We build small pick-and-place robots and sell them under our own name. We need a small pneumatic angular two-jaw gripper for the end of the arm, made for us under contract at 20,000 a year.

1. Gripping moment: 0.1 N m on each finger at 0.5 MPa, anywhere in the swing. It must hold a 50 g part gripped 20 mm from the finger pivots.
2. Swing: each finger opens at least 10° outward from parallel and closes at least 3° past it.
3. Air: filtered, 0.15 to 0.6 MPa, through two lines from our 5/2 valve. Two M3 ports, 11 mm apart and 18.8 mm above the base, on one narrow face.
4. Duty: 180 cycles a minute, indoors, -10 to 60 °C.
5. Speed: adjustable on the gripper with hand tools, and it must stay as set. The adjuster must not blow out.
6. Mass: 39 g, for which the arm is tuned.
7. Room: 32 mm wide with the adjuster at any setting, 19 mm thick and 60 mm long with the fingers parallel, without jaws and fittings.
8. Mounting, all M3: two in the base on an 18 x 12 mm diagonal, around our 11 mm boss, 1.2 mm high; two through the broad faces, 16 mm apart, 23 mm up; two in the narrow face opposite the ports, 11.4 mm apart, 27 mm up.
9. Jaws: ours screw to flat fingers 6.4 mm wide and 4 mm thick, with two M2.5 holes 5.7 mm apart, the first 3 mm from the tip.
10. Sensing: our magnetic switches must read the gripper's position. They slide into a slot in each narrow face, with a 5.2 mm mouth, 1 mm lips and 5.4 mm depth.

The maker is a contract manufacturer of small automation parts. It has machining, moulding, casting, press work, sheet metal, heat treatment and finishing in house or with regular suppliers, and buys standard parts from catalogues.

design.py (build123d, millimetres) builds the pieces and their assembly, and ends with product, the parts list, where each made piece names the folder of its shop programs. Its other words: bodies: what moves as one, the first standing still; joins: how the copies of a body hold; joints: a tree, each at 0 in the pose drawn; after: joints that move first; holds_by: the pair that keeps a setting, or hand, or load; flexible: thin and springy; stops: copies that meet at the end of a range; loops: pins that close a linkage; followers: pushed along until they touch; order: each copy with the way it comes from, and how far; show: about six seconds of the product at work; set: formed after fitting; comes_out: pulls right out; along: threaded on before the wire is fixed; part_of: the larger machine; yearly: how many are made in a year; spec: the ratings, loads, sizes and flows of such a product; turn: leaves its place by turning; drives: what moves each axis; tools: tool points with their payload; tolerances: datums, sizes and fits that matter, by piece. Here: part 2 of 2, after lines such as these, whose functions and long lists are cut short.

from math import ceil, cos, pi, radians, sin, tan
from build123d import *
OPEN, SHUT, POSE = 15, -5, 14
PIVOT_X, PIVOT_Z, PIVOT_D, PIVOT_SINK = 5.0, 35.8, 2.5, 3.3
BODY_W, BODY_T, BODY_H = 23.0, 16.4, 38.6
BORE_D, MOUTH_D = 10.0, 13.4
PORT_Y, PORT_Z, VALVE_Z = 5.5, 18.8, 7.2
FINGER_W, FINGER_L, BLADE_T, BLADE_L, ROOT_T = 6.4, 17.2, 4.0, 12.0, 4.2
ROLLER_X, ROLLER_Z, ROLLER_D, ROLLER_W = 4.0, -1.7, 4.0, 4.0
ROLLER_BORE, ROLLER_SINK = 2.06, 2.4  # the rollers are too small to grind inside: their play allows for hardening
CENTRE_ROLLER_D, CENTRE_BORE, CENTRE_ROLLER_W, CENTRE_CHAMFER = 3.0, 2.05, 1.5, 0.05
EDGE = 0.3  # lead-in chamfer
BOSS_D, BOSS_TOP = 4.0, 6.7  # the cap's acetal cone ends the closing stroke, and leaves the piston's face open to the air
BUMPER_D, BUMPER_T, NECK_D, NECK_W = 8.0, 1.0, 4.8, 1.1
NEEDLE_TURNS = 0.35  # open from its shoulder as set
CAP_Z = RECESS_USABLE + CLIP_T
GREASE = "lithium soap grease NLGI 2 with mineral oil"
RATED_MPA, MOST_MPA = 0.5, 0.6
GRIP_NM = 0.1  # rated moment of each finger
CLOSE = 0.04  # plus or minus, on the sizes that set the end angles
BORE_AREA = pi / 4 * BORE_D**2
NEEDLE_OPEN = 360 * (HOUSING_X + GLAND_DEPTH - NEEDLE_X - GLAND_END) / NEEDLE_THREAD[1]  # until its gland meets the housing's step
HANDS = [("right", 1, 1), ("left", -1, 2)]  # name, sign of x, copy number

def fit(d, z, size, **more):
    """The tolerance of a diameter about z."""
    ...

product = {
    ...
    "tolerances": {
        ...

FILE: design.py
        **{name: {"general": "ISO 2768-fH", "datums": [[(d + ROLLER_SINK) / 4, 0, 0]],
                  "features": [fit(d, w / 2, "h7"), fit(bore, w / 2, "JS9"), {"at": [(d + ROLLER_SINK) / 4, 0, w], "place": CLOSE / 4}]}
           for name, d, w, bore in (("Side roller", ROLLER_D, ROLLER_W, ROLLER_BORE), ("Centre roller", CENTRE_ROLLER_D, CENTRE_ROLLER_W, CENTRE_BORE))},
    },
    "part_of": "pick-and-place robot",
    "spec": {
        "grams": 39,
        "size": [None, BODY_T, PIVOT_Z + FINGER_L],
        "celsius": [-10, 60],
        "grease": {"kind": GREASE, "grams": 0.1, "on": ["Body", "Piston A", "Piston B", "Piston seal", "Rod seal", "Cap seal", "Needle seal", "Valve gasket",
                                                        "Finger", "Pivot shaft", "Centre pin", "Centre roller", "Side roller", "Wing plate"]},
        "mates": [["Body-1", "M3"], ["Finger-1", "M2.5"], ["Finger-2", "M2.5"]],
        "loads": [{"in": "Body-1", "bar": 10 * MOST_MPA}, *[{"joint": f"{hand} finger", "newton_metres": GRIP_NM} for hand, _, _ in HANDS]],
        # The rated moment is that of closing, which piston B shares
        "work": [{"drive": "piston A", "by": "fluid", "out": f"{hand} finger", "travel": OPEN - SHUT, "newtons": 1000 * GRIP_NM,
                  "rated": round(RATED_MPA * BORE_AREA)} for hand, _, _ in HANDS],
        "flows": [
            {"of": "air", "bar": 10 * MOST_MPA, "in": [BODY_W / 2 - 1, PORT_Y, PORT_Z], "out": [0, (BUMPER_D + BORE_D) / 4, PORT_Z]},
            {"of": "air", "bar": 10 * MOST_MPA, "in": [BODY_W / 2 - 1, -PORT_Y, PORT_Z], "out": [0, -(BOSS_D + BORE_D) / 4, CAP_Z + BOSS_TOP - EDGE],
             "open": {"needle": NEEDLE_OPEN}, "shut": {"needle": -360 * NEEDLE_TURNS, "locknut": 360 * NEEDLE_TURNS}},
        ],
    },
}
